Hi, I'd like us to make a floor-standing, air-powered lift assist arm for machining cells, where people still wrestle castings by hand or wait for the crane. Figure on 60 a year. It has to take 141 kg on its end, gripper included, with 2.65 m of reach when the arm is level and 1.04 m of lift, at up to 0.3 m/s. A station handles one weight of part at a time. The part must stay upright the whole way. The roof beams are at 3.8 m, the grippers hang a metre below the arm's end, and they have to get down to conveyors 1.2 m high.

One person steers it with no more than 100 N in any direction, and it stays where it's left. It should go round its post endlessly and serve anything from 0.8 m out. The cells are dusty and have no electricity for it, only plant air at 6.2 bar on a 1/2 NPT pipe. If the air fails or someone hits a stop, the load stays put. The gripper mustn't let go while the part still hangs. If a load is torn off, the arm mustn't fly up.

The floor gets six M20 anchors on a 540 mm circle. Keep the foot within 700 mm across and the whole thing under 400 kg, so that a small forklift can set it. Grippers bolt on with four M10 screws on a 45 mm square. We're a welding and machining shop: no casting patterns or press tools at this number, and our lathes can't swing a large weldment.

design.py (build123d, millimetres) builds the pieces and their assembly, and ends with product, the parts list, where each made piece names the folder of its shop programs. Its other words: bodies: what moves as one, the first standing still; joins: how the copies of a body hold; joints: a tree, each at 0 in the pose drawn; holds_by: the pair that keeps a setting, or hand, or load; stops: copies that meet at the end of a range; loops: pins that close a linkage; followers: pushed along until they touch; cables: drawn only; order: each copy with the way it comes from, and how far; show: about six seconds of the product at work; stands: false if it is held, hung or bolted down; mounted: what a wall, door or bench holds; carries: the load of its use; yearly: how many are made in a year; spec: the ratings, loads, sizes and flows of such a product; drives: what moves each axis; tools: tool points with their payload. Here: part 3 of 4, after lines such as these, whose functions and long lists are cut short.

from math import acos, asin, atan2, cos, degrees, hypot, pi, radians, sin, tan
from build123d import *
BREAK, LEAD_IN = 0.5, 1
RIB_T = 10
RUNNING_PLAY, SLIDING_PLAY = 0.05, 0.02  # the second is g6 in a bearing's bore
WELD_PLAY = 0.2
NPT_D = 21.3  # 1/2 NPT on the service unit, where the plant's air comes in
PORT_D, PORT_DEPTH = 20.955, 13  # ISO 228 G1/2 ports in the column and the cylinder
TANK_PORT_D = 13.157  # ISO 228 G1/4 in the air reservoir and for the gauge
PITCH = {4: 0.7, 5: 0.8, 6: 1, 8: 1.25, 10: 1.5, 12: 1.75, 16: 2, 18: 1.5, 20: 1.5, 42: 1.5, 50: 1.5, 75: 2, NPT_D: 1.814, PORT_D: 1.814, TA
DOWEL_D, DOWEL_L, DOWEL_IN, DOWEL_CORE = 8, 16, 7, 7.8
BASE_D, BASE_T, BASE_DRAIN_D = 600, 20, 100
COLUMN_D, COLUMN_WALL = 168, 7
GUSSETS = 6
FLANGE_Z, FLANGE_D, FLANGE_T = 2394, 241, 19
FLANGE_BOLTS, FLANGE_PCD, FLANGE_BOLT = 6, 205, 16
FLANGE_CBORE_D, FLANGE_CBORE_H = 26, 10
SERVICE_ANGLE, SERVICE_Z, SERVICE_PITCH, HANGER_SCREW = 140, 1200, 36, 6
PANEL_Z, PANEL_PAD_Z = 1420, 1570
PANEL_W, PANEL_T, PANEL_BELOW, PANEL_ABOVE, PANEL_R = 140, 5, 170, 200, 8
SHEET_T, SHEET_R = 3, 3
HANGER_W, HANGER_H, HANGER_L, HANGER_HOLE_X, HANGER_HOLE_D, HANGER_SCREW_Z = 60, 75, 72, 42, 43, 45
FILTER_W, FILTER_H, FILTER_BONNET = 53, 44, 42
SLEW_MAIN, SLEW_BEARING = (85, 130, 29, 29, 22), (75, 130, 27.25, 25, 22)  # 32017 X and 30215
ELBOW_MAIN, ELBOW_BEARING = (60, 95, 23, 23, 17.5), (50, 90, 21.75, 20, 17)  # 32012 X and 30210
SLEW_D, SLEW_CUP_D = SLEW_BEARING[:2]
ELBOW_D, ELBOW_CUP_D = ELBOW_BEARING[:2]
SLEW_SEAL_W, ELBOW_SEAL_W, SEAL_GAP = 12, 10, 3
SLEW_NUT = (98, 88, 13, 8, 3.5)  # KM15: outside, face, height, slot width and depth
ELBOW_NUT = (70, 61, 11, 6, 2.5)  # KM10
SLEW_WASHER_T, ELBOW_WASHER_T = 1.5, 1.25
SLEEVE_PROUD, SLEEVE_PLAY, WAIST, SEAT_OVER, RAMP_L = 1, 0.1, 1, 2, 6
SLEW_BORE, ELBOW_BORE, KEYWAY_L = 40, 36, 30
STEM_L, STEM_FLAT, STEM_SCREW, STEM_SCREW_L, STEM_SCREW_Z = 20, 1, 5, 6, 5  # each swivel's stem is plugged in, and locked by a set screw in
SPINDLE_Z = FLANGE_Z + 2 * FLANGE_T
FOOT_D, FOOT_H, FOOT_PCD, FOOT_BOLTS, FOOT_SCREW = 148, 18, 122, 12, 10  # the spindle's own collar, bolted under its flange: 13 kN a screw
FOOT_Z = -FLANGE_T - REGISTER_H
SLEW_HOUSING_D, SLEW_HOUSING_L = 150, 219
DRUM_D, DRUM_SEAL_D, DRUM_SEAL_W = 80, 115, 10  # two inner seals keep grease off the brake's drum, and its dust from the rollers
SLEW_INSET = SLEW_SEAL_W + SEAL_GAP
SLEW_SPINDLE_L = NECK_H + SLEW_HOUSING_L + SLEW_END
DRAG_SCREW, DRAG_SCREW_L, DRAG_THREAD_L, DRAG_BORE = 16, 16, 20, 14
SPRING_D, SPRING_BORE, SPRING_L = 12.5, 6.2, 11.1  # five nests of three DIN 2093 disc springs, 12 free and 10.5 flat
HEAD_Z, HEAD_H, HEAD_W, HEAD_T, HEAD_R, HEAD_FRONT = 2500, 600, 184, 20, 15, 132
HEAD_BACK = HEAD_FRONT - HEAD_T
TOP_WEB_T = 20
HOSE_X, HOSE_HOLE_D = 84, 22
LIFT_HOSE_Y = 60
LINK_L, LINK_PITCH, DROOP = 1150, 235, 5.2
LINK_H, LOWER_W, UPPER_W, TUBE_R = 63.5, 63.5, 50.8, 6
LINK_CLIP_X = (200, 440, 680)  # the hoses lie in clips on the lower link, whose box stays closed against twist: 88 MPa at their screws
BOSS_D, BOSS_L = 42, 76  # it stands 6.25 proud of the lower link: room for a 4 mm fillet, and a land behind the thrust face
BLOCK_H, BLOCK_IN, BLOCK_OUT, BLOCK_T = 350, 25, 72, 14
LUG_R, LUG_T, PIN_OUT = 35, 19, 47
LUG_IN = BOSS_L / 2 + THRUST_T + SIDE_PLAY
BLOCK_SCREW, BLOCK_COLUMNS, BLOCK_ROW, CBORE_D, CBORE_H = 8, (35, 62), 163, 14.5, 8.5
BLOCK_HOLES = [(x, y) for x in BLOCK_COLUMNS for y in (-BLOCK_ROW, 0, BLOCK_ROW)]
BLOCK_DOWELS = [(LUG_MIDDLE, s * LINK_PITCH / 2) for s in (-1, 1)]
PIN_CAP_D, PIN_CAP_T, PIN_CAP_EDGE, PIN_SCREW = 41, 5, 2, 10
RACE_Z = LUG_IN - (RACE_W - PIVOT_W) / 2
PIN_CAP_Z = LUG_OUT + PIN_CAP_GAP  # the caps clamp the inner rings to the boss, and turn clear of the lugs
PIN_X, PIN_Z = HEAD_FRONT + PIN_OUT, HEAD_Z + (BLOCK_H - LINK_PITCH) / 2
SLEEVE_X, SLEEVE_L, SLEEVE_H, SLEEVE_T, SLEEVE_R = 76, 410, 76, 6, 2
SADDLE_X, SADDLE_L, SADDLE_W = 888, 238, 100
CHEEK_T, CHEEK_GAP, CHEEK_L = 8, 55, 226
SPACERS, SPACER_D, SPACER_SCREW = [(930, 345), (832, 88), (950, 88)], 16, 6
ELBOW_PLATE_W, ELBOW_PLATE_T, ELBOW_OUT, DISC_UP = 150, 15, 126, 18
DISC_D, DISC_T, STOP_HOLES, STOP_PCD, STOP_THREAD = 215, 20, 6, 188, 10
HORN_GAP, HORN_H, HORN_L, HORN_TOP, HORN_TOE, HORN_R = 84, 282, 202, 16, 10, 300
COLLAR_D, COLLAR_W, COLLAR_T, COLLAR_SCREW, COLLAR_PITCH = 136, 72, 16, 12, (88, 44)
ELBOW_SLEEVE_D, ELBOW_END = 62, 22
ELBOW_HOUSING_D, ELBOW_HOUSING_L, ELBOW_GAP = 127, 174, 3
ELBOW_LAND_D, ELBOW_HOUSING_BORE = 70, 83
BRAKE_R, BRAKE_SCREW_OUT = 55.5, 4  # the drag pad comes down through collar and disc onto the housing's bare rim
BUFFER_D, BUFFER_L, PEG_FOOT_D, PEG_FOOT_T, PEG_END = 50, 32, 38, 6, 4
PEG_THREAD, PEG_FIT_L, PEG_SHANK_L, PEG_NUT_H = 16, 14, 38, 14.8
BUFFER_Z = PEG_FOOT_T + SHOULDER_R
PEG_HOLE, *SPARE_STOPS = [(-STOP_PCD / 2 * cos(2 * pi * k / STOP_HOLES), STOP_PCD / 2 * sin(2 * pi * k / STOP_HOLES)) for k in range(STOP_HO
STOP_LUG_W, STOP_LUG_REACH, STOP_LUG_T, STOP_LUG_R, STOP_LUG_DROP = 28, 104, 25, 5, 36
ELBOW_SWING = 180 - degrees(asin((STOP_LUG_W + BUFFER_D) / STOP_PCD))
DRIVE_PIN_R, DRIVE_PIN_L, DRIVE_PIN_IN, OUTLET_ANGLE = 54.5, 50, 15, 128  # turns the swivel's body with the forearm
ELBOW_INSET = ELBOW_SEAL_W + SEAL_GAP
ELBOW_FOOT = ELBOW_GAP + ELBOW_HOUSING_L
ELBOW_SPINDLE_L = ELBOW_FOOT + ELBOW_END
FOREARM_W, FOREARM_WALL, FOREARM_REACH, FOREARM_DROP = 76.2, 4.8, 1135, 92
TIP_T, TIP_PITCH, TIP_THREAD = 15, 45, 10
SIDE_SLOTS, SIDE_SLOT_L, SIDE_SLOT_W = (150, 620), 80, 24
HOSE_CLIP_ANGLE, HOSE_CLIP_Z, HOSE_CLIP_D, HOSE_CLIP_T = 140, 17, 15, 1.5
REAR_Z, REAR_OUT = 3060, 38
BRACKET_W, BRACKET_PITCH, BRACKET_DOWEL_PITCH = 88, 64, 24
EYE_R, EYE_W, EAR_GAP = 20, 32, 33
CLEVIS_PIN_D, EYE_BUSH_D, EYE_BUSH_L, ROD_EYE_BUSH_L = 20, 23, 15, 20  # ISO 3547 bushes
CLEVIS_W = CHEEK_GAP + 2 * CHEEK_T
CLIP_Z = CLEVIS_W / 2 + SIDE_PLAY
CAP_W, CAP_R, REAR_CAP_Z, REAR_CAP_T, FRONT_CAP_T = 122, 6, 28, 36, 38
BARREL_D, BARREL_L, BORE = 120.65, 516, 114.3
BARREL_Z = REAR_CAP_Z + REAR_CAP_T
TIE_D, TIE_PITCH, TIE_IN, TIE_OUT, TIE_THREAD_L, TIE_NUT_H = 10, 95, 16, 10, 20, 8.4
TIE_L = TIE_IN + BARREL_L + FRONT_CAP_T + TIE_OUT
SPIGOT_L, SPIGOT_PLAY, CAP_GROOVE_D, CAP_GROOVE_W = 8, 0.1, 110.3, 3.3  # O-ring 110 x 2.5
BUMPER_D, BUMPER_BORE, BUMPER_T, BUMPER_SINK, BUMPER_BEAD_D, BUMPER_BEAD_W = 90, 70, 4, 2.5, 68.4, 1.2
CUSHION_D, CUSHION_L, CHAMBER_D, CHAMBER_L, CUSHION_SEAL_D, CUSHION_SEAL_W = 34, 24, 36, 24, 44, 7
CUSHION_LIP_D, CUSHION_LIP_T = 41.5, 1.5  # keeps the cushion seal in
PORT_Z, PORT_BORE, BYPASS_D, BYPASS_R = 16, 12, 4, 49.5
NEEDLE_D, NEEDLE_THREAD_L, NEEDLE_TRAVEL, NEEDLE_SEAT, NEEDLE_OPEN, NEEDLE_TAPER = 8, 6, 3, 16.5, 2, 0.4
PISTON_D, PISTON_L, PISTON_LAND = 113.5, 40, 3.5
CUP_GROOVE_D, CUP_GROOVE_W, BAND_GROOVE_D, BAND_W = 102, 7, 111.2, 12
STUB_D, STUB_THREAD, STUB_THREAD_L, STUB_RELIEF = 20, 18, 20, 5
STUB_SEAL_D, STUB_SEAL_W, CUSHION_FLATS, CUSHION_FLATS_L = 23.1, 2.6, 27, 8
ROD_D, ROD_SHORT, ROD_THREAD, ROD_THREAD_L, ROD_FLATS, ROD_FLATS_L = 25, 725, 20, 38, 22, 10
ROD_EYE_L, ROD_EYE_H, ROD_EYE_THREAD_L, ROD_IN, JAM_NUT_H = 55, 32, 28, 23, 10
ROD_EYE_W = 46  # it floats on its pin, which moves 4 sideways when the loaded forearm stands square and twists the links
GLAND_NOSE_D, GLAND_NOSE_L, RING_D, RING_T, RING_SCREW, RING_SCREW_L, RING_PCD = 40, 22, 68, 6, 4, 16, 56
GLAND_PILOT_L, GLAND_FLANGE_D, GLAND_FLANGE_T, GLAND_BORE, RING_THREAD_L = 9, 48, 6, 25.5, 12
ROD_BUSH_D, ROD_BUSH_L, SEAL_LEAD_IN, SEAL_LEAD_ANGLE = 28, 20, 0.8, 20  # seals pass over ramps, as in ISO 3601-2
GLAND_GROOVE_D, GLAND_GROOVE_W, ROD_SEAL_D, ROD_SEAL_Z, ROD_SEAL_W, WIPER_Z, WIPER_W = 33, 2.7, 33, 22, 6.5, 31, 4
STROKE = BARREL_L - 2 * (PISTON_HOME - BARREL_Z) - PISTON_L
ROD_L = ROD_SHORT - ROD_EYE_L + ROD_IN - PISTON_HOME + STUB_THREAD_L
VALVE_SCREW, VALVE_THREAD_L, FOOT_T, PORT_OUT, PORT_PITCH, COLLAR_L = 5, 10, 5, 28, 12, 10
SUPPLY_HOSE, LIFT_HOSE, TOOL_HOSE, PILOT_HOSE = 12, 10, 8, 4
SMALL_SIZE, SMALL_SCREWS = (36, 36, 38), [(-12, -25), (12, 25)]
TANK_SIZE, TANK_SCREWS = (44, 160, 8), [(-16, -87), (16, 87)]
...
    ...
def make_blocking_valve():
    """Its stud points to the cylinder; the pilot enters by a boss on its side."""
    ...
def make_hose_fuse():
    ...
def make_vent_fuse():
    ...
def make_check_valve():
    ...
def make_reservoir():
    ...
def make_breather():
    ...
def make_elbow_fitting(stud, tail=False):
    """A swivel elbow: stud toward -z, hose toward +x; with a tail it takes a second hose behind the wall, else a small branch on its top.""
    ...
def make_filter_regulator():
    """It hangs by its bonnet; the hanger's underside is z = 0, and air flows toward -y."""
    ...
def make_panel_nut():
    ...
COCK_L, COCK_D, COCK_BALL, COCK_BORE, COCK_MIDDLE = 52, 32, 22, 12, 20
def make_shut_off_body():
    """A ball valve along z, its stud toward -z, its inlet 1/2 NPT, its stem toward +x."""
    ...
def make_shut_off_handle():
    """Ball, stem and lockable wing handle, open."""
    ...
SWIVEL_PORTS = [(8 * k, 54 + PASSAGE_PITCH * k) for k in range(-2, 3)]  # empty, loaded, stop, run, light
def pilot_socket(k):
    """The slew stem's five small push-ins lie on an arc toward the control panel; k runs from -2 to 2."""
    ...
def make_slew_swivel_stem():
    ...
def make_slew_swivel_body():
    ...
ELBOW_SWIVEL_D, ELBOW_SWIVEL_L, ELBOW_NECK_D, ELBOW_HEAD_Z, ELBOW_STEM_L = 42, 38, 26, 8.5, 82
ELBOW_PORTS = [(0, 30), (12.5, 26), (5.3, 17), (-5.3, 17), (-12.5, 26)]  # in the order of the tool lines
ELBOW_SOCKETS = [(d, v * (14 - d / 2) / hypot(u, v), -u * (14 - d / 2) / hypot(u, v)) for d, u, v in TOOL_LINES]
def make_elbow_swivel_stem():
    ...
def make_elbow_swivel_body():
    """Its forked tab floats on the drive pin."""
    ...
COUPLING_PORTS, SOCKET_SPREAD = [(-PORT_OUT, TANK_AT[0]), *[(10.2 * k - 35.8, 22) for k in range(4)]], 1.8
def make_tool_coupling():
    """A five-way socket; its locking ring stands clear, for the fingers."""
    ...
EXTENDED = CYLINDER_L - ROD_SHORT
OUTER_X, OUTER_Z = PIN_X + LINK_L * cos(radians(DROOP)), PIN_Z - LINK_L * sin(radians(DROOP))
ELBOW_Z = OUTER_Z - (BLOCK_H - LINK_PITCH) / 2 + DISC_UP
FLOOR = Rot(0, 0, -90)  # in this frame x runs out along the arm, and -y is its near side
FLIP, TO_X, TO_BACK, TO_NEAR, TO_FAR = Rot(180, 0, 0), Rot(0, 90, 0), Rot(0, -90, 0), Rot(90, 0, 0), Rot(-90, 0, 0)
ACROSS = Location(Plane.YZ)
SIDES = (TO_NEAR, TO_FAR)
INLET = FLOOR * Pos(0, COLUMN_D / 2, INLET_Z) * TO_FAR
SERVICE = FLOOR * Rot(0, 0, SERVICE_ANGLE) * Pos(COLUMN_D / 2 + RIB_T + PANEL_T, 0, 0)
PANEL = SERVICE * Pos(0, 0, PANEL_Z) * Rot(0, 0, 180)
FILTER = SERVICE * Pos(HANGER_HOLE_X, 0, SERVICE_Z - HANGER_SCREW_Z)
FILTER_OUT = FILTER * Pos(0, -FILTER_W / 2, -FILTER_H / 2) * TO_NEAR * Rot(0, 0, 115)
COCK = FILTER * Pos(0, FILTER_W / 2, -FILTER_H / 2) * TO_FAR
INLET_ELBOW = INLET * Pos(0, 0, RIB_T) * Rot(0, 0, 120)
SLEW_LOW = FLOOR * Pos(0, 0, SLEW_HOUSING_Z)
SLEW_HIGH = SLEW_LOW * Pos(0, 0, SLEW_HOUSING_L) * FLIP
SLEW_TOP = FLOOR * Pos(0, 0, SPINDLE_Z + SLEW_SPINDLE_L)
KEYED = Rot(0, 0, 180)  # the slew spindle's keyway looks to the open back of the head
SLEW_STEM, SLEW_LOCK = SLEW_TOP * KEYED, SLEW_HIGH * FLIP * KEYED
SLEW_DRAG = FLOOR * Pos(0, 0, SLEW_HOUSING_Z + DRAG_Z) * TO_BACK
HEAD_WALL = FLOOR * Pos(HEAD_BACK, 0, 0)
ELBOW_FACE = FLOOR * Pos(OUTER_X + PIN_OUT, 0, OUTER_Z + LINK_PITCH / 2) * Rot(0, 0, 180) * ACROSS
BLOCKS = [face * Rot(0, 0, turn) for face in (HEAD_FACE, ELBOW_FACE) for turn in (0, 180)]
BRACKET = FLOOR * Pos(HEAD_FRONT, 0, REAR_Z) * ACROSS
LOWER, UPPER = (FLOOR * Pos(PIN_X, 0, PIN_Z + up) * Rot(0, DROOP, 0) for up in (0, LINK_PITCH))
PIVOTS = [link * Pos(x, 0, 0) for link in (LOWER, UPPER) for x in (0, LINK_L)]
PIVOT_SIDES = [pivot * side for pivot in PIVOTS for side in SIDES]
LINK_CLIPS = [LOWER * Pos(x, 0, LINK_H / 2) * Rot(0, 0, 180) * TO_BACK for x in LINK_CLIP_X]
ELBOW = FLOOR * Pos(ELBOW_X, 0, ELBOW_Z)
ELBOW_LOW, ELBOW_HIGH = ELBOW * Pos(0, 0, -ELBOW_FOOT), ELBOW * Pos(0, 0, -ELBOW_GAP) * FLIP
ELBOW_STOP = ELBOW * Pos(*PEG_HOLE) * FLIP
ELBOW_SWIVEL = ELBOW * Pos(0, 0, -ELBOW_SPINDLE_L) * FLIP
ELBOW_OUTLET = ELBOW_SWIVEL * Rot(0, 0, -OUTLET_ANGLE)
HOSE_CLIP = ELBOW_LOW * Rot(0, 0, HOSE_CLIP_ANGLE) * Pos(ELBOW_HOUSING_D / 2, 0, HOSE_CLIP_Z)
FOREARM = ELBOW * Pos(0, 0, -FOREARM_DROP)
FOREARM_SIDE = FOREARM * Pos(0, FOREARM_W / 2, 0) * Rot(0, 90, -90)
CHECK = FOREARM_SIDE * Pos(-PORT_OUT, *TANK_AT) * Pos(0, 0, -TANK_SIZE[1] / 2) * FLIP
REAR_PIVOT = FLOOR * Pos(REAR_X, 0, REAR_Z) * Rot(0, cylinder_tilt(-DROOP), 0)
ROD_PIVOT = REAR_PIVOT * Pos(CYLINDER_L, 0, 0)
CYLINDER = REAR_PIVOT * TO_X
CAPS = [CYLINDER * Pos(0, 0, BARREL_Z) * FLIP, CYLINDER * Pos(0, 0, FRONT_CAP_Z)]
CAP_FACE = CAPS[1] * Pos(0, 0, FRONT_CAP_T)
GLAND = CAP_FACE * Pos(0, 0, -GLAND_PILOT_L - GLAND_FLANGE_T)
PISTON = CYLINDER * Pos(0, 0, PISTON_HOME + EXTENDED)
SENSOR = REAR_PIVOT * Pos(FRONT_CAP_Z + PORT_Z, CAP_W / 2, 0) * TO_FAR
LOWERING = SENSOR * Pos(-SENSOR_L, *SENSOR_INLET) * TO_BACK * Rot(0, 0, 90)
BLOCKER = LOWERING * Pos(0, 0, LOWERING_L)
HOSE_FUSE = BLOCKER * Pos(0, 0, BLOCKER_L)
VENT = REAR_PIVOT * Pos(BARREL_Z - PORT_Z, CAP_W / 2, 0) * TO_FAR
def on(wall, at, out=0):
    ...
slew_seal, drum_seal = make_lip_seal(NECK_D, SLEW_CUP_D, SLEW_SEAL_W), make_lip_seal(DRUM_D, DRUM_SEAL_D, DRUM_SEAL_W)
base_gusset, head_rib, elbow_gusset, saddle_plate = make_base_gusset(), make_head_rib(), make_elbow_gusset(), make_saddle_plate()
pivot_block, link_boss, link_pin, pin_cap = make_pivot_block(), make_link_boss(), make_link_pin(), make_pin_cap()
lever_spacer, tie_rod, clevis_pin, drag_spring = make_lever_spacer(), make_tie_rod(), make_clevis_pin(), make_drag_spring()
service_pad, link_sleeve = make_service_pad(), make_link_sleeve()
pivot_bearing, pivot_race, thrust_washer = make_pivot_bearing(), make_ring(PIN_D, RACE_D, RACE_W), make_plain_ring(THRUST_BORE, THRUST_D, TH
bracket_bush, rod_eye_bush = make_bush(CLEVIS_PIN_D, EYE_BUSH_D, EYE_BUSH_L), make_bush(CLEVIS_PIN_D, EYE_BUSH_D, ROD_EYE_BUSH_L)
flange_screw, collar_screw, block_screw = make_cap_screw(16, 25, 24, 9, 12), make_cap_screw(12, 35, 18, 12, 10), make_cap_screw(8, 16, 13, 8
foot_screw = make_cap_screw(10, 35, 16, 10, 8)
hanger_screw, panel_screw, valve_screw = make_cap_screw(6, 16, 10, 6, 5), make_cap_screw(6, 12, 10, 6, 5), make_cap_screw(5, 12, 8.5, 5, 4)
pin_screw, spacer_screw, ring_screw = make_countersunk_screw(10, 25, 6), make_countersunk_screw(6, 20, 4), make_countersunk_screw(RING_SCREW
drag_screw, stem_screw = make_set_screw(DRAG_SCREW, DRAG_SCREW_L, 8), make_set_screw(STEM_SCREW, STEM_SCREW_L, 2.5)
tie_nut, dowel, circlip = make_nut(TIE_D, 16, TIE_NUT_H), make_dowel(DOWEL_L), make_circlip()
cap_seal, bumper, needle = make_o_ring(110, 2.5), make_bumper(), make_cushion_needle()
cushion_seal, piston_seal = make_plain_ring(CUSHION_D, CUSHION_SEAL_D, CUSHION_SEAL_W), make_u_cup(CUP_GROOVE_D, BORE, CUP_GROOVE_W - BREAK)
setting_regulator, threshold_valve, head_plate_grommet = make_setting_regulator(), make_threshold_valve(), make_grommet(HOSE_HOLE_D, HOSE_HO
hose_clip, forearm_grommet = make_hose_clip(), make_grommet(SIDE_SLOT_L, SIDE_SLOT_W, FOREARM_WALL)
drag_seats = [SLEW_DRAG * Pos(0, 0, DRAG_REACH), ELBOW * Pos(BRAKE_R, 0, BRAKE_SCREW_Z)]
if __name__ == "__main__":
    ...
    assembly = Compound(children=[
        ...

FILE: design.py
        *[FLOOR * Rot(0, 0, 360 * k / GUSSETS) * Pos(COLUMN_D / 2, RIB_T / 2, BASE_T) * TO_NEAR * base_gusset for k in range(GUSSETS)],  # Base gusset
        FLOOR * Pos(0, 0, FLANGE_Z) * make_column_flange(),  # Column flange-1
        INLET * make_inlet_pad(),  # Inlet pad-1
        *[SERVICE * Pos(-RIB_T - PANEL_T, 0, z) * ACROSS * service_pad for z in (SERVICE_Z, PANEL_PAD_Z)],  # Service pad
        PANEL * ACROSS * make_control_panel(),  # Control panel-1
        *[SERVICE * Pos(0, 0, PANEL_PAD_Z + s * SERVICE_PITCH / 2) * TO_X * panel_screw for s in (-1, 1)],  # Panel screw
        PANEL * TO_X * make_grommet(HOSE_HOLE_D, HOSE_HOLE_D, PANEL_T),  # Panel grommet-1
        on(PANEL, MANIFOLD_AT) * make_panel_manifold(),  # Panel manifold-1
        *[on(PANEL, at) * setting_regulator for at in (EMPTY_AT, LOADED_AT)],  # Setting regulator
        *[place * FLIP * threshold_valve for place in (on(PANEL, SUPPLY_MONITOR_AT), on(PANEL, GATE_AT), on(HEAD_WALL, PILOT_MONITOR_AT))],  # Threshold valve
        on(PANEL, STOP_AT) * make_stop_button(),  # Stop button-1
        on(PANEL, RESET_AT) * make_reset_button(),  # Reset button-1
        SERVICE * Pos(0, 0, SERVICE_Z - HANGER_SCREW_Z) * make_filter_hanger(),  # Filter hanger-1
        *[SERVICE * Pos(SHEET_T, 0, SERVICE_Z + s * SERVICE_PITCH / 2) * TO_X * hanger_screw for s in (-1, 1)],  # Hanger screw
        FILTER * make_filter_regulator(),  # Filter regulator-1
        FILTER * Pos(0, 0, SHEET_T) * make_panel_nut(),  # Panel nut-1
        COCK * make_shut_off_body(),  # Shut-off body-1
        COCK * Pos(0, 0, COCK_MIDDLE) * make_shut_off_handle(),  # Shut-off handle-1
        FILTER_OUT * make_elbow_fitting(NPT_D),  # Outlet elbow-1
        INLET_ELBOW * make_elbow_fitting(PORT_D, tail=True),  # Inlet elbow-1

        FLOOR * Pos(0, 0, FLANGE_Z + FLANGE_T) * make_spindle_flange(),  # Spindle flange-1
        FLOOR * Pos(0, 0, SPINDLE_Z) * KEYED * make_slew_spindle(),  # Slew spindle-1
        *[FLOOR * Pos(x, y, SPINDLE_Z - FLANGE_CBORE_H) * flange_screw for x, y in circle(FLANGE_PCD, FLANGE_BOLTS)],  # Flange screw
        *[FLOOR * Pos(x, y, SPINDLE_Z + FOOT_Z - FOOT_H) * FLIP * foot_screw for x, y in FOOT_HOLES],  # Foot screw
        SLEW_LOW * Pos(0, 0, SLEW_INSET) * make_bearing_cone(*SLEW_MAIN),  # Slew main cone-1
        SLEW_LOW * Pos(0, 0, SLEW_INSET) * make_bearing_cup(*SLEW_MAIN),  # Slew main cup-1
        SLEW_HIGH * Pos(0, 0, SLEW_INSET) * make_bearing_cone(*SLEW_BEARING),  # Slew bearing cone-1
        SLEW_HIGH * Pos(0, 0, SLEW_INSET) * make_bearing_cup(*SLEW_BEARING),  # Slew bearing cup-1
        *[end * Pos(0, 0, drum_seal_depth(bearing)) * FLIP * drum_seal for end, bearing in ((SLEW_LOW, SLEW_MAIN), (SLEW_HIGH, SLEW_BEARING))],  # Drum seal
        *[end * slew_seal for end in (SLEW_LOW, SLEW_HIGH)],  # Slew seal
        SLEW_HIGH * Pos(0, 0, -SLEEVE_PROUD) * make_slew_sleeve(),  # Slew sleeve-1
        SLEW_LOCK * Pos(0, 0, SLEEVE_PROUD) * make_tab_washer(SLEW_D, SLEW_NUT, SLEW_WASHER_T),  # Slew tab washer-1
        SLEW_LOCK * Pos(0, 0, SLEEVE_PROUD + SLEW_WASHER_T) * make_lock_nut(SLEW_D, SLEW_NUT),  # Slew lock nut-1
        SLEW_STEM * make_slew_swivel_stem(),  # Slew swivel stem-1

        SLEW_TOP * make_slew_swivel_body(),  # Slew swivel body-1
        *[end * Pos(bore / 2 - STEM_FLAT + STEM_SCREW_L, 0, -STEM_SCREW_Z) * TO_X * stem_screw for end, bore in ((SLEW_STEM, SLEW_BORE), (ELBOW_SWIVEL, ELBOW_BORE))],  # Stem screw

        SLEW_LOW * make_slew_housing(),  # Slew housing-1
        SLEW_DRAG * Pos(0, 0, SLEW_HOUSING_D / 2) * make_drag_boss(),  # Drag boss-1
        SLEW_DRAG * Pos(0, 0, DRUM_D / 2) * make_slew_drag_pad(),  # Slew drag pad-1
        *[seat * Pos(0, 0, -DRAG_SCREW_L - SPRING_L) * drag_spring for seat in drag_seats],  # Drag spring
        *[seat * drag_screw for seat in drag_seats],  # Drag screw
        FLOOR * Pos(HEAD_BACK, 0, HEAD_Z) * ACROSS * make_head_plate(),  # Head plate-1
        *[FLOOR * Pos(0, y, HEAD_Z) * TO_NEAR * head_rib for y in (-SLEW_HOUSING_D / 2, SLEW_HOUSING_D / 2 + RIB_T)],  # Head rib
        FLOOR * Pos(0, 0, HEAD_Z) * make_bottom_web(),  # Bottom web-1
        SLEW_LOW * Pos(0, 0, SLEW_HOUSING_L - RIB_T - TOP_WEB_T) * make_top_web(),  # Top web-1
        FLOOR * Pos(0, 0, ARM_Z) * make_torque_arm(),  # Torque arm-1
        FLOOR * Pos(HOSE_X, 0, ARM_Z) * make_grommet(HOSE_HOLE_D, HOSE_HOLE_D, SHEET_T),  # Head grommet-1
        on(HEAD_WALL, DISTRIBUTOR_AT) * make_distributor(),  # Distributor-1
        on(HEAD_WALL, SELECTOR_AT) * make_selector(),  # Load selector-1
        on(HEAD_WALL, LIFT_VALVE_AT) * make_lift_valve(),  # Lift valve-1
        on(HEAD_WALL, LIMIT_AT) * make_limit_valve(),  # Limit valve-1
        on(HEAD_WALL, LIMIT_AT) * TO_X * make_limit_plunger(),  # Limit plunger-1
        *[on(HEAD_WALL, at, SHEET_T if k < len(ARM_SCREWS) else FOOT_T) * TO_BACK * valve_screw for k, at in enumerate(VALVE_HOLES)],  # Valve screw
        *[on(FOREARM_SIDE, at, FOOT_T) * TO_BACK * valve_screw for at in FOREARM_HOLES],  # Valve screw
        *[clip * Pos(2 * HOSE_CLIP_T, 0, 0) * TO_X * valve_screw for clip in (HOSE_CLIP, *LINK_CLIPS)],  # Valve screw
        *[on(PANEL, at, FOOT_T) * TO_BACK * valve_screw for at in PANEL_HOLES],  # Valve screw
        *[FLOOR * Pos(HEAD_BACK, y, HEAD_Z + z) * TO_X * head_plate_grommet for y, z in HEAD_HOSE_HOLES],  # Head plate grommet

        *[place * pivot_block for place in BLOCKS],  # Pivot block
        *[place * Pos(LUG_IN, s * LINK_PITCH / 2, PIN_OUT) * TO_X * pivot_bearing for place in BLOCKS for s in (-1, 1)],  # Pivot bearing
        BRACKET * make_cylinder_bracket(),  # Cylinder bracket-1
        *[place * Pos(x, y, BLOCK_T - CBORE_H) * block_screw for place in BLOCKS for x, y in BLOCK_HOLES],  # Block screw
        *[BRACKET * Pos(x, y, BLOCK_T - CBORE_H) * block_screw for x, y in square(BRACKET_PITCH)],  # Block screw
        *[place * Pos(x, y, -DOWEL_IN) * dowel for place in BLOCKS for x, y in BLOCK_DOWELS],  # Dowel
        *[BRACKET * Pos(0, s * BRACKET_DOWEL_PITCH / 2, -DOWEL_IN) * dowel for s in (-1, 1)],  # Dowel

        LOWER * make_lower_tube(),  # Lower tube-1
        UPPER * make_upper_tube(),  # Upper tube-1
        *[UPPER * Pos(SLEEVE_X + SLEEVE_L / 2, 0, 0) * side * Pos(0, 0, UPPER_W / 2) * link_sleeve for side in SIDES],  # Link sleeve
        *[pivot * TO_NEAR * link_boss for pivot in PIVOTS],  # Link boss
        *[pivot * TO_NEAR * link_pin for pivot in PIVOTS],  # Link pin
        *[side * Pos(0, 0, BOSS_L / 2) * thrust_washer for side in PIVOT_SIDES],  # Thrust washer
        *[side * Pos(0, 0, RACE_Z) * pivot_race for side in PIVOT_SIDES],  # Pivot inner ring
        *[side * Pos(0, 0, PIN_CAP_Z) * pin_cap for side in PIVOT_SIDES],  # Pin cap
        *[side * Pos(0, 0, PIN_CAP_Z + PIN_CAP_T) * pin_screw for side in PIVOT_SIDES],  # Pin screw
        *[LOWER * Pos(SADDLE_X, 0, z) * saddle_plate for z in (LINK_H / 2, -LINK_H / 2 - RIB_T)],  # Saddle plate
        LOWER * Pos(0, -CHEEK_GAP / 2, 0) * TO_NEAR * make_near_cheek(),  # Near cheek-1
        LOWER * Pos(0, CLEVIS_W / 2, 0) * TO_NEAR * make_far_cheek(),  # Far cheek-1
        *[LOWER * Pos(x, 0, z) * TO_NEAR * lever_spacer for x, z in SPACERS],  # Lever spacer
        *[LOWER * Pos(x, 0, z) * side * Pos(0, 0, CLEVIS_W / 2) * spacer_screw for x, z in SPACERS for side in SIDES],  # Spacer screw

        ELBOW_FACE * Rot(0, 180, 0) * make_elbow_plate(),  # Elbow plate-1
        FLOOR * Pos(OUTER_X + PIN_OUT, 0, OUTER_Z + HOSE_UP) * TO_X * make_grommet(HOSE_HOLE_D, HOSE_HOLE_D, ELBOW_PLATE_T),  # Bracket grommet-1
        ELBOW * make_elbow_disc(),  # Elbow disc-1
        ELBOW * Pos(0, 0, DISC_T - RIB_T) * make_elbow_shelf(),  # Elbow shelf-1
        *[ELBOW * Pos(-ELBOW_OUT, y, DISC_T) * TO_NEAR * elbow_gusset for y in (-HORN_GAP / 2, HORN_GAP / 2 + RIB_T)],  # Elbow gusset
        ELBOW * make_elbow_spindle(),  # Elbow spindle-1
        *[ELBOW * Pos(x, y, DISC_T + COLLAR_T) * collar_screw for x, y in square(*COLLAR_PITCH)],  # Collar screw
        ELBOW_STOP * make_stop_peg(),  # Stop peg-1
        ELBOW_STOP * Pos(0, 0, BUFFER_Z) * make_plain_ring(CLEVIS_PIN_D, BUFFER_D, BUFFER_L),  # Stop buffer-1
        ELBOW * Pos(*PEG_HOLE, DISC_T) * make_nut(PEG_THREAD, 24, PEG_NUT_H),  # Stop nut-1
        ELBOW_HIGH * Pos(0, 0, ELBOW_INSET) * make_bearing_cone(*ELBOW_MAIN),  # Elbow main cone-1
        ELBOW_HIGH * Pos(0, 0, ELBOW_INSET) * make_bearing_cup(*ELBOW_MAIN),  # Elbow main cup-1
        ELBOW_HIGH * make_lip_seal(ELBOW_LAND_D, ELBOW_MAIN[1], ELBOW_SEAL_W),  # Elbow main seal-1
        ELBOW_LOW * Pos(0, 0, ELBOW_INSET) * make_bearing_cone(*ELBOW_BEARING),  # Elbow bearing cone-1
        ELBOW_LOW * Pos(0, 0, ELBOW_INSET) * make_bearing_cup(*ELBOW_BEARING),  # Elbow bearing cup-1
        ELBOW_LOW * make_lip_seal(ELBOW_SLEEVE_D, ELBOW_CUP_D, ELBOW_SEAL_W),  # Elbow seal-1
        ELBOW_LOW * Pos(0, 0, -SLEEVE_PROUD) * make_elbow_sleeve(),  # Elbow sleeve-1
        ELBOW_LOW * FLIP * Pos(0, 0, SLEEVE_PROUD) * make_tab_washer(ELBOW_D, ELBOW_NUT, ELBOW_WASHER_T),  # Elbow tab washer-1
        ELBOW_LOW * FLIP * Pos(0, 0, SLEEVE_PROUD + ELBOW_WASHER_T) * make_lock_nut(ELBOW_D, ELBOW_NUT),  # Elbow lock nut-1
        ELBOW_SWIVEL * make_elbow_swivel_stem(),  # Elbow swivel stem-1
        ELBOW_OUTLET * make_elbow_swivel_body(),  # Elbow swivel body-1
        ELBOW_LOW * make_elbow_housing(),  # Elbow housing-1
        ELBOW * Pos(0, 0, -STOP_LUG_DROP) * make_stop_lug(),  # Stop lug-1
        ELBOW_LOW * Rot(0, 0, OUTLET_ANGLE) * Pos(DRIVE_PIN_R, 0, DRIVE_PIN_IN - DRIVE_PIN_L) * make_dowel(DRIVE_PIN_L),  # Drive pin-1
        ELBOW * Pos(BRAKE_R, 0, -ELBOW_GAP) * make_elbow_drag_pad(),  # Elbow drag pad-1
        FOREARM * make_forearm_tube(),  # Forearm tube-1
        FOREARM * Pos(FOREARM_REACH - TIP_T, 0, 0) * ACROSS * make_tip_plate(),  # Tip plate-1
        *[FOREARM * Pos(x, FOREARM_W / 2, 0) * TO_NEAR * forearm_grommet for x in SIDE_SLOTS],  # Forearm grommet
        *[clip * hose_clip for clip in (HOSE_CLIP, *LINK_CLIPS)],  # Hose clip
        on(FOREARM_SIDE, TANK_AT) * make_reservoir(),  # Air reservoir-1
        CHECK * make_check_valve(),  # Check valve-1
        on(FOREARM_SIDE, COUPLING_AT) * make_tool_coupling(),  # Tool coupling-1

        CAPS[0] * make_rear_cap(),  # Rear cap-1
        CAPS[1] * make_front_cap(),  # Front cap-1
        CYLINDER * Pos(0, 0, BARREL_Z) * make_barrel(),  # Barrel-1
        *[CYLINDER * Pos(x, y, BARREL_Z - TIE_IN) * tie_rod for x, y in square(TIE_PITCH)],  # Tie rod
        *[CAP_FACE * Pos(x, y, 0) * tie_nut for x, y in square(TIE_PITCH)],  # Tie nut
        *[cap * Pos(0, 0, -SPIGOT_L / 2) * cap_seal for cap in CAPS],  # Cap O-ring
        *[cap * Pos(0, 0, BUMPER_SINK - BUMPER_T - SPIGOT_L) * bumper for cap in CAPS],  # Bumper
        *[cap * Pos(0, 0, CUSHION_LIP_T - SPIGOT_L) * cushion_seal for cap in CAPS],  # Cushion seal
        *[cap * Pos(-CAP_W / 2, 0, PORT_Z) * TO_BACK * needle for cap in CAPS],  # Cushion needle
        VENT * make_vent_fuse(),  # Vent fuse-1
        VENT * Pos(0, 0, FUSE_L) * make_breather(),  # Breather-1
        SENSOR * make_set_down_sensor(),  # Set-down sensor-1
        SENSOR * Pos(-GAUGE_X, 0, SENSOR_H) * make_load_gauge(),  # Load gauge-1
        LOWERING * make_lowering_valve(),  # Lowering valve-1
        BLOCKER * make_blocking_valve(),  # Blocking valve-1
        HOSE_FUSE * make_hose_fuse(),  # Hose fuse-1
        GLAND * make_gland(),  # Gland-1
        GLAND * make_bush(ROD_D, ROD_BUSH_D, ROD_BUSH_L),  # Rod bush-1
        GLAND * Pos(0, 0, GLAND_PILOT_L / 2) * make_o_ring(GLAND_GROOVE_D, 2),  # Gland O-ring-1
        GLAND * Pos(0, 0, ROD_SEAL_Z + ROD_SEAL_W) * FLIP * make_u_cup(ROD_D, ROD_SEAL_D, ROD_SEAL_W - BREAK),  # Rod seal-1
        GLAND * Pos(0, 0, WIPER_Z) * make_u_cup(ROD_D, ROD_SEAL_D, WIPER_W),  # Rod wiper-1
        CAP_FACE * make_gland_ring(),  # Gland ring-1
        *[CAP_FACE * Pos(x, y, RING_T) * ring_screw for x, y in circle(RING_PCD, 4, 45)],  # Ring screw
        PISTON * make_piston(),  # Piston-1
        PISTON * Pos(0, 0, PISTON_LAND + CUP_GROOVE_W) * FLIP * piston_seal,  # Piston seal-1
        PISTON * Pos(0, 0, PISTON_L - PISTON_LAND - CUP_GROOVE_W) * piston_seal,  # Piston seal-2
        PISTON * Pos(0, 0, (PISTON_L - BAND_W + WELD_PLAY) / 2) * make_guide_band(),  # Guide band-1
        PISTON * Pos(0, 0, PISTON_L - STUB_SEAL_W / 2) * make_o_ring(STUB_D, 2),  # Piston O-ring-1
        PISTON * Pos(0, 0, PISTON_L) * make_cushion_sleeve(),  # Cushion sleeve-1
        PISTON * FLIP * make_cushion_nut(),  # Cushion nut-1
        PISTON * Pos(0, 0, -STUB_THREAD_L) * make_piston_rod(),  # Piston rod-1
        ROD_PIVOT * Pos(-ROD_EYE_L - JAM_NUT_H, 0, 0) * TO_X * make_nut(ROD_THREAD, 30, JAM_NUT_H),  # Jam nut-1
        ROD_PIVOT * TO_NEAR * make_rod_eye(),  # Rod eye-1
        *[REAR_PIVOT * side * Pos(0, 0, EYE_W / 2 - EYE_BUSH_L - BREAK) * bracket_bush for side in SIDES],  # Bracket bush
        *[ROD_PIVOT * side * Pos(0, 0, ROD_EYE_W / 2 - ROD_EYE_BUSH_L - BREAK) * rod_eye_bush for side in SIDES],  # Rod eye bush
        *[pivot * TO_NEAR * clevis_pin for pivot in (REAR_PIVOT, ROD_PIVOT)],  # Clevis pin
        *[pivot * side * Pos(0, 0, CLIP_Z + RUNNING_PLAY) * Rot(0, 0, 180) * circlip for pivot in (REAR_PIVOT, ROD_PIVOT) for side in SIDES],  # Circlip
        ELBOW_STOP * Pos(0, 0, BUFFER_Z + BUFFER_L + RUNNING_PLAY) * Rot(0, 0, 180) * circlip,  # Circlip-5
    ])


# ================================================================ the product
YELLOW = "#ffee12 paint"
S235, S355, FREE, ALLOY, ALU = "mild steel S235", "structural steel S355", "free-cutting steel 11SMnPb30", "alloy steel 42CrMo4", "aluminium 6061-T6"


def made(name, material, finish, **more):
    return {name: {"folder": name.lower().replace(" ", "_"), "material": material, "finish": finish, **more}}


def thread(male, d, start, end):
    """A thread between two points, or between two heights on the z axis."""
    start, end = ([0, 0, p] if isinstance(p, (int, float)) else list(p) for p in (start, end))
    return {"male": male, "d": d, "pitch": PITCH[d], "from": start, "to": end}


def unit(name, finish, material, grams, *threads):
    return {"bought": name, "finish": finish, "material": material, "grams": grams, **({"threads": list(threads)} if threads else {})}


def copies(name, *numbers):
    """Copies 1 to n of a piece, or those from the first number to the second."""
    first, last = numbers if len(numbers) == 2 else (1, *numbers)
    return [f"{name}-{k}" for k in range(first, last + 1)]


def one(*names):
    return [f"{name}-1" for name in names]


def point(place, *at):
    return [round(v, 3) for v in (place * Pos(*at or (0, 0, 0))).position]


def way(place, *along):
    return [round(v, 6) for v in (place * Pos(*along)).position - place.position]


def put(names, along=None, travel=None, **more):
    step = {"put": [names] if isinstance(names, str) else names, **more}
    return {**step, "from": list(along), "travel": travel} if along else step


def group(name, *steps):
    return {"group": name, "steps": list(steps)}


def hose(d, *through):
    """A polyurethane hose through (body, place, point, direction), each point and direction in that place."""
    return {"d": d, "finish": "black plastic", "through": [[body, point(place, *at), way(place, *along)] for body, place, at, along in through]}


ABOVE, BELOW, PLUS_X, MINUS_X, PLUS_Y = (0, 0, 1), (0, 0, -1), (1, 0, 0), (-1, 0, 0), (0, 1, 0)
AHEAD, BEHIND, NEAR, FAR = (way(FLOOR, *v) for v in (PLUS_X, MINUS_X, (0, -1, 0), PLUS_Y))
LINK_WAY, LINK_UP, LINK_DOWN = way(LOWER, *PLUS_X), way(LOWER, *ABOVE), way(LOWER, *BELOW)
ROD_WAY, ROD_BACK = way(REAR_PIVOT, *PLUS_X), way(REAR_PIVOT, *MINUS_X)
SERVICE_WAY = way(SERVICE, *PLUS_X)
PULL = SUPPLY_BAR / 10 * pi / 4 * (BORE ** 2 - ROD_D ** 2)
BEARING_STEEL, BOLT_STEEL, BRASS, BRONZE, POLYURETHANE, NBR = "bearing steel 100Cr6", "bolt steel 23MnB4", "brass CW617N", "phosphor bronze", "TPU", "rubber NBR"
SLEW_SWIVEL = "rotary union for air, six passages, one 12 mm and five 4 mm push-in, 10 bar"
ELBOW_SWIVEL_NAME = "in-shaft rotary union for air, 36 x 82, with torque tab, five passages, one 8 mm and four 4 mm push-in, 10 bar"
LIMIT_VALVE = "plunger valve with long guide, 3/2 normally open, spring return, 4 mm push-in, 10 bar"
AIR_CYLINDER = "low-friction tie-rod air cylinder, 4.5 inch bore x 18 inch stroke, rear clevis, adjustable cushions, G1/2 ports, 10 bar"
SHUT_OFF = "lockable venting ball valve 1/2 NPT, 10 bar"

NEEDLE_HOLE = thread(False, NEEDLE_D, *[(x - CAP_W / 2, 0, PORT_Z) for x in (0, NEEDLE_THREAD_L + NEEDLE_TRAVEL)])
CYLINDER_PARTS = {  # the parts of the one bought cylinder
    "Rear cap": unit(AIR_CYLINDER, "#2b2b2b paint", ALU, 1640, thread(False, PORT_D, (0, -CAP_W / 2, PORT_Z), (0, PORT_DEPTH - CAP_W / 2, PORT_Z)), NEEDLE_HOLE,
                     *[thread(False, TIE_D, (x, y, 0), (x, y, TIE_THREAD_L)) for x, y in square(TIE_PITCH)]),
    "Front cap": unit(AIR_CYLINDER, "#2b2b2b paint", ALU, 1500, thread(False, PORT_D, (0, CAP_W / 2, PORT_Z), (0, CAP_W / 2 - PORT_DEPTH, PORT_Z)), NEEDLE_HOLE,
                      *[thread(False, RING_SCREW, (x, y, FRONT_CAP_T), (x, y, FRONT_CAP_T - RING_THREAD_L)) for x, y in circle(RING_PCD, 4, 45)]),
    "Piston rod": unit(AIR_CYLINDER, "chrome", "steel C45", 2270, thread(True, ROD_THREAD, ROD_L, ROD_L - ROD_THREAD_L + 3), thread(True, STUB_THREAD, 0, STUB_THREAD_L + STUB_RELIEF)),
    "Tie rod": unit(AIR_CYLINDER, "blackened steel", "steel C45", 360, thread(True, TIE_D, 0, TIE_THREAD_L), thread(True, TIE_D, TIE_L, TIE_L - TIE_THREAD_L)),
    "Tie nut": unit(AIR_CYLINDER, "zinc steel", BOLT_STEEL, 10, thread(False, TIE_D, 0, TIE_NUT_H)),
    "Cushion nut": unit(AIR_CYLINDER, "zinc steel", FREE, 115, thread(False, STUB_THREAD, 0, CUSHION_L)),
    "Cushion needle": unit(AIR_CYLINDER, "brass", BRASS, 4, thread(True, NEEDLE_D, 0, -NEEDLE_THREAD_L)),
    "Ring screw": unit(AIR_CYLINDER, "blackened steel", BOLT_STEEL, 1.6, thread(True, RING_SCREW, -RING_SCREW, -RING_SCREW_L)),
    **{name: unit(AIR_CYLINDER, finish, material, grams) for name, finish, material, grams in (
        ("Barrel", "aluminium", "aluminium 6063-T6", 1630), ("Piston", "aluminium", ALU, 970), ("Cushion sleeve", "zinc steel", FREE, 110),
        ("Gland", "zinc steel", FREE, 175), ("Gland ring", "blackened steel", FREE, 105), ("Rod bush", "bronze", BRONZE, 20),
        ("Cap O-ring", "black rubber", NBR, 2), ("Gland O-ring", "black rubber", NBR, 0.4), ("Piston O-ring", "black rubber", NBR, 0.3),
        ("Piston seal", "blue rubber", POLYURETHANE, 12), ("Rod seal", "blue rubber", POLYURETHANE, 2), ("Rod wiper", "blue rubber", POLYURETHANE, 1.5),
        ("Cushion seal", "yellow rubber", POLYURETHANE, 5), ("Bumper", "blue rubber", POLYURETHANE, 12), ("Guide band", "red plastic", "PTFE", 14))},
}

pieces = {
    **{k: v for name in (
        "Base plate", "Column", "Base gusset", "Column flange", "Inlet pad", "Service pad", "Control panel", "Filter hanger",
        "Drag boss", "Saddle plate", "Lever spacer", "Elbow shelf", "Tip plate") for k, v in made(name, S235, YELLOW).items()},
    **{k: v for name in (
        "Spindle flange", "Slew housing", "Head plate", "Head rib", "Bottom web", "Top web", "Pivot block", "Lower tube", "Upper tube", "Link sleeve", "Link boss",
        "Near cheek", "Far cheek", "Elbow plate", "Elbow disc", "Elbow gusset", "Elbow housing", "Stop lug", "Forearm tube") for k, v in made(name, S355, YELLOW).items()},
    **made("Slew spindle", ALLOY, YELLOW),
    **made("Elbow spindle", ALLOY, "steel"),
    **made("Slew sleeve", "steel C45", "blackened steel"),
    **made("Elbow sleeve", "steel C45", "blackened steel"),
    **made("Slew drag pad", "phenolic laminate", "brown plastic"),
    **made("Elbow drag pad", "phenolic laminate", "brown plastic"),
    **made("Stop peg", ALLOY, "yellow zinc steel", threads=[thread(True, PEG_THREAD, -PEG_SHANK_L, -PEG_FIT_L - SEAT_OVER)]),
    **made("Torque arm", S235, "zinc steel"),
    **made("Cylinder bracket", S355, "zinc steel"),
    **made("Link pin", ALLOY, "steel"),
    **made("Pin cap", FREE, "steel"),  # phosphated grey
    **made("Rod eye", S355, "zinc steel", threads=[thread(False, ROD_THREAD, (-ROD_EYE_L, 0, 0), (ROD_EYE_THREAD_L - ROD_EYE_L, 0, 0))]),
    **made("Clevis pin", ALLOY, "steel"),

    **CYLINDER_PARTS,
    "Flange screw": unit("DIN 7984 low-head cap screw M16x25, 10.9", "blackened steel", BOLT_STEEL, 62, thread(True, 16, 0, -25)),
    "Foot screw": {"bought": "ISO4762 M10x35"},
    "Collar screw": {"bought": "ISO4762 M12x35"},
    "Block screw": {"bought": "ISO4762 M8x16", "finish": "yellow zinc steel"},
    "Stop nut": {"bought": "ISO4032 M16", "finish": "yellow zinc steel"},
    "Hanger screw": {"bought": "ISO4762 M6x16"},
    "Panel screw": {"bought": "ISO4762 M6x12"},
    "Valve screw": {"bought": "ISO4762 M5x12"},
    "Pin screw": {"bought": "ISO10642 M10x25", "finish": "zinc steel"},
    "Spacer screw": {"bought": "ISO10642 M6x20", "finish": "yellow zinc steel"},
    "Drag screw": {"bought": "ISO4026 M16x16"},
    "Drag spring": unit("stack of fifteen DIN 2093 A 12.5 disc springs, nested in threes, 1.6 kN", "blackened steel", "spring steel", 8),
    "Stem screw": {"bought": "ISO4026 M5x6"},
    "Jam nut": {"bought": "ISO4035 M20x1.5", "finish": "zinc steel"},
    "Dowel": {"bought": "ISO2338 8x16"},
    "Drive pin": {"bought": "ISO2338 8x50"},
    "Circlip": {**unit("DIN 471 circlip 20 x 1.2", "steel", "spring steel", 1.3), "flexible": True},
    "Slew lock nut": unit("lock nut KM15, M75 x 2", "steel", "steel C45", 290, thread(False, SLEW_D, 0, SLEW_NUT[2])),
    "Elbow lock nut": unit("lock nut KM10, M50 x 1.5", "steel", "steel C45", 140, thread(False, ELBOW_D, 0, ELBOW_NUT[2])),
    "Slew tab washer": unit("tab washer MB15", "steel", "steel DC01", 35),
    "Elbow tab washer": unit("tab washer MB10", "steel", "steel DC01", 16),
    "Slew main cone": unit("cone of tapered roller bearing 32017 X, 85 x 130 x 29", "steel", BEARING_STEEL, 950),
    "Slew main cup": unit("cup of tapered roller bearing 32017 X, 130 x 22", "steel", BEARING_STEEL, 400),
    "Slew bearing cone": unit("cone of tapered roller bearing 30215, 75 x 130 x 27.25", "steel", BEARING_STEEL, 950),
    "Slew bearing cup": unit("cup of tapered roller bearing 30215, 130 x 22", "steel", BEARING_STEEL, 450),
    "Elbow main cone": unit("cone of tapered roller bearing 32012 X, 60 x 95 x 23", "steel", BEARING_STEEL, 420),
    "Elbow main cup": unit("cup of tapered roller bearing 32012 X, 95 x 17.5", "steel", BEARING_STEEL, 170),
    "Elbow bearing cone": unit("cone of tapered roller bearing 30210, 50 x 90 x 21.75", "steel", BEARING_STEEL, 370),
    "Elbow bearing cup": unit("cup of tapered roller bearing 30210, 90 x 17", "steel", BEARING_STEEL, 170),
    "Slew seal": unit("shaft seal 100 x 130 x 12, NBR", "grey rubber", NBR, 95),
    "Drum seal": unit("shaft seal 80 x 115 x 10, NBR", "dark grey rubber", NBR, 80),
    "Elbow main seal": unit("shaft seal 70 x 95 x 10, NBR", "dark grey rubber", NBR, 50),
    "Elbow seal": unit("shaft seal 62 x 90 x 10, NBR", "dark grey rubber", NBR, 50),
    "Pivot bearing": unit("sealed needle roller bearing RNA 4905.2RS, 30 x 42 x 17", "steel", BEARING_STEEL, 60),
    "Pivot inner ring": unit("needle bearing inner ring IR 25 x 30 x 18, clearance C3", "steel", BEARING_STEEL, 29),
    # Washers and bushes are steel-backed, with bronze and PTFE on the running face
    "Thrust washer": unit("PTFE-lined thrust washer 32 x 54 x 1.5", "bronze", BRONZE, 17),
    "Bracket bush": unit("PTFE-lined bush 20 x 23 x 15", "bronze", BRONZE, 12),
    "Rod eye bush": unit("PTFE-lined bush 20 x 23 x 20", "bronze", BRONZE, 16),
    "Stop buffer": unit("polyurethane buffer bush 20 x 50 x 32, 90 Shore A", "yellow rubber", POLYURETHANE, 63),
    "Panel grommet": unit("rubber grommet for a 22 hole in 5 mm plate", "black rubber", "rubber EPDM", 2),
    "Column grommet": unit("oval rubber grommet for a 76 x 24 slot in an 8 mm wall", "black rubber", "rubber EPDM", 8),
    "Head grommet": unit("rubber grommet for a 22 hole in 3 mm sheet", "black rubber", "rubber EPDM", 2),
    "Head plate grommet": unit("rubber sleeve grommet for a 22 hole, 20 long", "black rubber", "rubber EPDM", 5),

    "Bracket grommet": unit("rubber sleeve grommet for a 22 hole, 15 long", "black rubber", "rubber EPDM", 4),
    "Hose clip": unit("nylon P-clip, 15 mm, for M5", "black plastic", "PA6", 2),
    "Forearm grommet": unit("oval rubber grommet for an 80 x 24 slot in a 5 mm wall", "black rubber", "rubber EPDM", 6),
    "Breather": unit("sintered breather vent G1/2", "brass", BRASS, 40, thread(True, PORT_D, 0, -STUD_L)),
    "Vent fuse": unit("excess-flow valve G1/2, shuts at 150 Nl/min outward, resets itself", "#2b2b2b paint", ALU, 50,
                      thread(True, PORT_D, 0, -STUD_L), thread(False, PORT_D, FUSE_L, FUSE_L - PORT_DEPTH)),
    "Hose fuse": unit("hose-break valve G1/2 to 10 mm push-in, shuts at 700 Nl/min toward the hose, 10 bar", "#2b2b2b paint", ALU, 50, thread(True, PORT_D, 0, -STUD_L)),
    "Blocking valve": unit("pilot-operated in-line blocking valve G1/2, normally shut, 10 bar", "#2b2b2b paint", ALU, 120,
                           thread(True, PORT_D, 0, -STUD_L), thread(False, PORT_D, BLOCKER_L, BLOCKER_L - PORT_DEPTH)),
    "Lowering valve": unit("air-piloted 3/2 poppet valve G1/2, normally open, with 1.8 mm exhaust throttle and hand override, 10 bar", "#2b2b2b paint", ALU, 240,
                           thread(True, PORT_D, 0, -STUD_L), thread(False, PORT_D, LOWERING_L, LOWERING_L - PORT_DEPTH)),
    "Set-down sensor": unit("pressure-decay sensor fitting G1/2 with G1/4 gauge port, adjustable 1 to 4 bar, 4 mm push-in, 10 bar", "#2b2b2b paint", ALU, 210,
                            thread(True, PORT_D, 0, -STUD_L), thread(False, PORT_D, *[(x, *SENSOR_INLET) for x in (-SENSOR_L, PORT_DEPTH - SENSOR_L)]),
                            thread(False, TANK_PORT_D, *[(-GAUGE_X, 0, z) for z in (SENSOR_H, SENSOR_H - PORT_DEPTH)])),
    "Filter regulator": unit("filter regulator 1/2 NPT with gauge, 0.5 to 8.5 bar", "light grey plastic", "aluminium A380", 560, thread(True, FILTER_BONNET, 0, 14),
                             *[thread(False, NPT_D, (0, s * FILTER_W / 2, -FILTER_H / 2), (0, s * (FILTER_W / 2 - PORT_DEPTH), -FILTER_H / 2)) for s in (-1, 1)]),
    "Panel nut": unit("regulator panel nut M42 x 1.5", "aluminium", ALU, 14, thread(False, FILTER_BONNET, 0, 8)),
    "Shut-off body": unit(SHUT_OFF, "nickel", BRASS, 170, thread(True, NPT_D, 0, -RIB_T), thread(False, NPT_D, COCK_L, COCK_L - PORT_DEPTH)),
    "Shut-off handle": unit(SHUT_OFF, "red paint", BRASS, 50),
    "Outlet elbow": unit("push-in swivel branch elbow 1/2 NPT to 12 mm and 4 mm", "nickel", BRASS, 60, thread(True, NPT_D, 0, -RIB_T)),
    "Inlet elbow": unit("push-in bulkhead elbow G1/2, 12 mm both ends", "nickel", BRASS, 70, thread(True, PORT_D, 0, -RIB_T)),
    "Slew swivel stem": unit(SLEW_SWIVEL, "steel", "stainless steel 303", 900),
    "Slew swivel body": unit(SLEW_SWIVEL, "aluminium", ALU, 380),
    "Elbow swivel stem": unit(ELBOW_SWIVEL_NAME, "chrome", "stainless steel 303", 535),
    "Elbow swivel body": unit(ELBOW_SWIVEL_NAME, "chrome", "stainless steel 303", 565),
    "Panel manifold": unit("push-in air manifold, four 4 mm ports, 10 bar", "aluminium", ALU, 180),
    "Setting regulator": unit("miniature precision regulator with gauge, 4 mm push-in, 0.1 to 8 bar", "light grey plastic", "aluminium A380", 200),
    "Threshold valve": unit("adjustable pressure threshold valve, 3/2 universal, 4 mm push-in, 1 to 8 bar", "aluminium", ALU, 130),
    "Stop button": unit("latching mushroom stop valve, 3/2 venting, 4 mm push-in, 10 bar", "red plastic", "PA6-GF30", 110),
    "Reset button": unit("manual reset valve, 3/2 venting, held in by its outlet's pressure, 4 mm push-in, 10 bar", "blue plastic", "PA6-GF30", 100),
    "Load gauge": unit("pressure gauge 40 mm, 0 to 10 bar, G1/4 back entry", "black plastic", "PA6-GF30", 50, thread(True, TANK_PORT_D, 0, -STUD_L)),
    "Limit valve": unit(LIMIT_VALVE, "aluminium", ALU, 140),
    "Limit plunger": unit(LIMIT_VALVE, "steel", "stainless steel 420", 14),
    "Distributor": unit("push-in air distributor block, 12, 10, 8 and 4 mm ports, 10 bar", "aluminium", ALU, 170),
    "Load selector": unit("air-piloted 3/2 selector valve, spring return, 4 mm push-in, 10 bar", "aluminium", ALU, 140),
    "Lift valve": unit("air-piloted precision relieving regulator with exhaust throttle, 10 mm push-in, 0.1 to 8 bar", "light grey plastic", "aluminium A380", 420),
    "Check valve": unit("non-return valve, 8 mm push-in to G1/4, 10 bar", "nickel", BRASS, 50, thread(True, TANK_PORT_D, 0, -STUD_L)),
    "Air reservoir": unit("air reservoir 0.25 l with feet, G1/4 in, 8 mm push-in out, 10 bar", "aluminium", ALU, 300,
                          thread(False, TANK_PORT_D, *[(-PORT_OUT, 0, z - TANK_SIZE[1] / 2) for z in (0, PORT_DEPTH)])),
    "Tool coupling": unit("five-way multi-coupling socket, one self-sealing 8 mm and four open 4 mm push-in, 10 bar", "aluminium", ALU, 280),
}


def pin_set(k):
    """A link's boss, and all that is clamped to it."""
    return [f"Link boss-{k}", f"Link pin-{k}", *[f"{name}-{n}" for name in ("Thrust washer", "Pivot inner ring", "Pin cap", "Pin screw") for n in (2 * k - 1, 2 * k)]]


def pair_steps(name, *near):
    """Copies that come in from the near side, and their fellows from the far side."""
    return [put([f"{name}-{k}" for k in near], NEAR, 30), put([f"{name}-{k + 1}" for k in near], FAR, 30)]


def pin_steps(k):
    return [*pair_steps("Pivot inner ring", 2 * k - 1), put(f"Link pin-{k}", NEAR, 120), *pair_steps("Pin cap", 2 * k - 1), *pair_steps("Pin screw", 2 * k - 1)]


def block_steps(k, along):
    return [group(f"pivot block {k}", put(f"Pivot block-{k}"), put(copies("Pivot bearing", 2 * k - 1, 2 * k), way(BLOCKS[k - 1], *MINUS_X), 25)), put(f"@pivot block {k}", along, 30)]


def mouth(body, wall, at, size, side, y=0):
    """A valve's upper (1) or lower (-1) push-in mouth, looking out of it."""
    return body, on(wall, at), (-PORT_OUT, y, side * (size[1] / 2 + COLLAR_L)), (0, 0, side)


def panel_mouth(at, side, y=0, size=SMALL_SIZE):
    return mouth("pedestal", PANEL, at, size, side, y)


def head_mouth(at, size, side, y=0):
    return mouth("head", HEAD_WALL, at, size, side, y)


def into(station):
    *where, along = station
    return *where, [-v for v in along]


def jumper(start, end, d=PILOT_HOSE):
    return hose(d, start, into(end))


def arch(start, span):
    """From a valve's upper mouth over a half loop toward -y, and down again."""
    body, place, at, _ = start
    return start, (body, place * Pos(at), (0, -span / 2, span / 2), (0, -1, 0)), (body, place * Pos(at), (0, -span, 0), BELOW)


def over(body, wall, *stations):
    """Way points over a wall, each as distance from it, y, z and direction."""
    return [(body, wall, (-out, y, z), along) for out, y, z, along in stations]


def swivel_mouth(k):
    return "head", SLEW_TOP, (SWIVEL_D / 2 + 1 + COLLAR_L, *SWIVEL_PORTS[k]), PLUS_X


def riser(k, *start):
    """From a valve through the panel and the column's slot, and up the column to the slew swivel."""
    y, z = circle(HOSE_HOLE_D / 2, 1, 90 + 72 * k)[0]
    return hose(
        PILOT_HOSE, *start, ("pedestal", PANEL, (-2, y, z), PLUS_X), ("pedestal", PANEL, (30, y, z), PLUS_X),
        ("pedestal", PANEL * Pos(65, 0, 35) * TO_BACK, (0, y, z), PLUS_X),
        *[("pedestal", SLEW_STEM, (*pilot_socket(k), -down), ABOVE) for down in (SLEW_SPINDLE_L + 100, STEM_L + COLLAR_L)])


def tool_line(k, *start):
    """From the head down past the slew housing, along the lower link and down the elbow spindle.

    The bundle slides in its clips: what one pivot takes up, the other gives."""
    (d, u, v), low, up = TOOL_LINES[k], PIN_Z + HOSE_UP, OUTER_Z + HOSE_UP - ELBOW_Z
    loop = HOSE_CLIP_D / 2 + HOSE_CLIP_T
    way_points = [
        *[("head", FLOOR * Pos(HOSE_X, 0, z) * TO_X) for z in (ARM_Z + 6, low + 30)], *[("head", FLOOR * Pos(x, 0, low)) for x in (HEAD_BACK + 2, HEAD_FRONT)],
        *[("lower link", LOWER * Pos(at)) for at in (
            (20, 0, HOSE_UP), *[(x, HOSE_CLIP_D, LINK_H / 2 + loop) for x in LINK_CLIP_X],
            *[(SADDLE_X + side * SADDLE_L / 2, loop, LINK_H / 2 + RIB_T + loop) for side in (-1, 1)], (LINK_L - 20, 0, HOSE_UP))],
        *[("elbow bracket", place) for place in (ELBOW * Pos(-ELBOW_OUT - ELBOW_PLATE_T, 0, up), ELBOW * Pos(-32, 0, up), ELBOW * Pos(0, 0, up - 32) * TO_X)]]
    return hose(d, *start, *[(body, place, (0, u, v), PLUS_X) for body, place in way_points],
                ("elbow bracket", ELBOW_SWIVEL, (*ELBOW_SOCKETS[k][1:], -ELBOW_STEM_L - COLLAR_L), ABOVE))


def forearm_line(k, *end):
    """From the elbow swivel round the back of the housing, along inside the forearm and out of its far side."""
    (d, u, v), (y, z), wall = TOOL_LINES[k], ELBOW_PORTS[k], (FOREARM_W - FOREARM_WALL) / 2
    loop = HOSE_CLIP_D / 2 + HOSE_CLIP_T
    rise = hypot(ELBOW_HOUSING_D / 2 + loop, HOSE_CLIP_D)
    way_points = [
        *[ELBOW * Rot(0, 0, OUTLET_ANGLE) * Pos(rise, 0, z) * Rot(-90, 0, -90) for z in (-ELBOW_SPINDLE_L - 2, HOSE_CLIP_Z + 5 - ELBOW_FOOT)],
        FOREARM * Pos(0, rise + 4, 0), FOREARM * Pos(SIDE_SLOTS[0], wall, 0) * Rot(0, 0, -30), FOREARM * Pos(SIDE_SLOTS[0] + 150, 0, 0),
        FOREARM * Pos(SIDE_SLOTS[1] - 150, 0, 0), FOREARM * Pos(SIDE_SLOTS[1], wall, 0) * Rot(0, 0, 30)]
    return hose(d, *[("forearm", ELBOW_OUTLET, (x, y, z), PLUS_X) for x in (ELBOW_SWIVEL_D / 2 + 1 + COLLAR_L, rise + u - z + 2)],
                *[("forearm", place, (0, u, v), PLUS_X) for place in way_points], *end)


def coupling_mouth(k, before=0):
    return "forearm", on(FOREARM_SIDE, COUPLING_AT), (*COUPLING_PORTS[k], -COUPLING_SIZE[1] / 2 - COLLAR_L - before), ABOVE


def cylinder_run(hole, vent, place, at):
    """Way points through the head plate beside the rear pin, past the vent and along the barrel, into a mouth; hole and vent are (y, z) from their middles."""
    return [*[("head", FLOOR * Pos(x, LIFT_HOSE_Y, REAR_Z), (0, *hole), PLUS_X) for x in (HEAD_BACK, HEAD_FRONT)],
            ("cylinder", REAR_PIVOT * Pos(BARREL_Z - PORT_Z, CAP_W / 2 + FUSE_D / 2, 0), (0, *vent), PLUS_X), ("cylinder", Pos(point(place, *at)) * Rot(REAR_PIVOT.orientation), (0, 0, 0), PLUS_X)]


LIFT_RUN = cylinder_run((0, -3.4), (2, -22), HOSE_FUSE, (0, 0, FUSE_L + COLLAR_L))
FEED_RUN = cylinder_run((-2.1, 5.9), (-2.5, 24), SENSOR, (-SENSOR_L - COLLAR_L, *SENSOR_PORTS[0]))
LIGHT_RUN = cylinder_run((2.1, 5.9), (2.5, 24), SENSOR, (-SENSOR_L - COLLAR_L, *SENSOR_PORTS[1]))
RUN_RUN = cylinder_run((-5.3, 3.3), (-2.5, 19), BLOCKER, (*BLOCKER_PILOT, BLOCKER_L + COLLAR_L))
DOWN_RUN = cylinder_run((5.3, 3.3), (7, 19), LOWERING, (*LOWERING_PILOT, LOWERING_L + COLLAR_L))
HEAD_SCREWS, FOREARM_SCREWS, LINK_SCREWS, PANEL_SCREWS = (copies("Valve screw", *span) for span in ((1, 12), (13, 16), (18, 20), (21, 34)))

CYLINDER_CASE = [
    *one("Barrel", "Rear cap", "Front cap", "Gland", "Rod bush", "Gland O-ring", "Rod seal", "Rod wiper", "Gland ring"), *copies("Tie rod", 4), *copies("Tie nut", 4),
    *copies("Cap O-ring", 2), *copies("Bumper", 2), *copies("Cushion seal", 2), *copies("Cushion needle", 2), *copies("Ring screw", 4)]
CYLINDER_ROD = [*one("Piston", "Piston rod", "Guide band", "Piston O-ring", "Cushion sleeve", "Cushion nut"), *copies("Piston seal", 2)]
STROKE_RANGE = [round(-EXTENDED, 2), round(STROKE - EXTENDED, 2)]
ELBOW_RANGE = [round(side * ELBOW_SWING, 1) for side in (-1, 1)]  # at 164 degrees the raised forearm would meet the saddle

product = {
    "name": "Pneumatic parallel-link lift assist arm",
    "yearly": 60,
    "pieces": pieces,
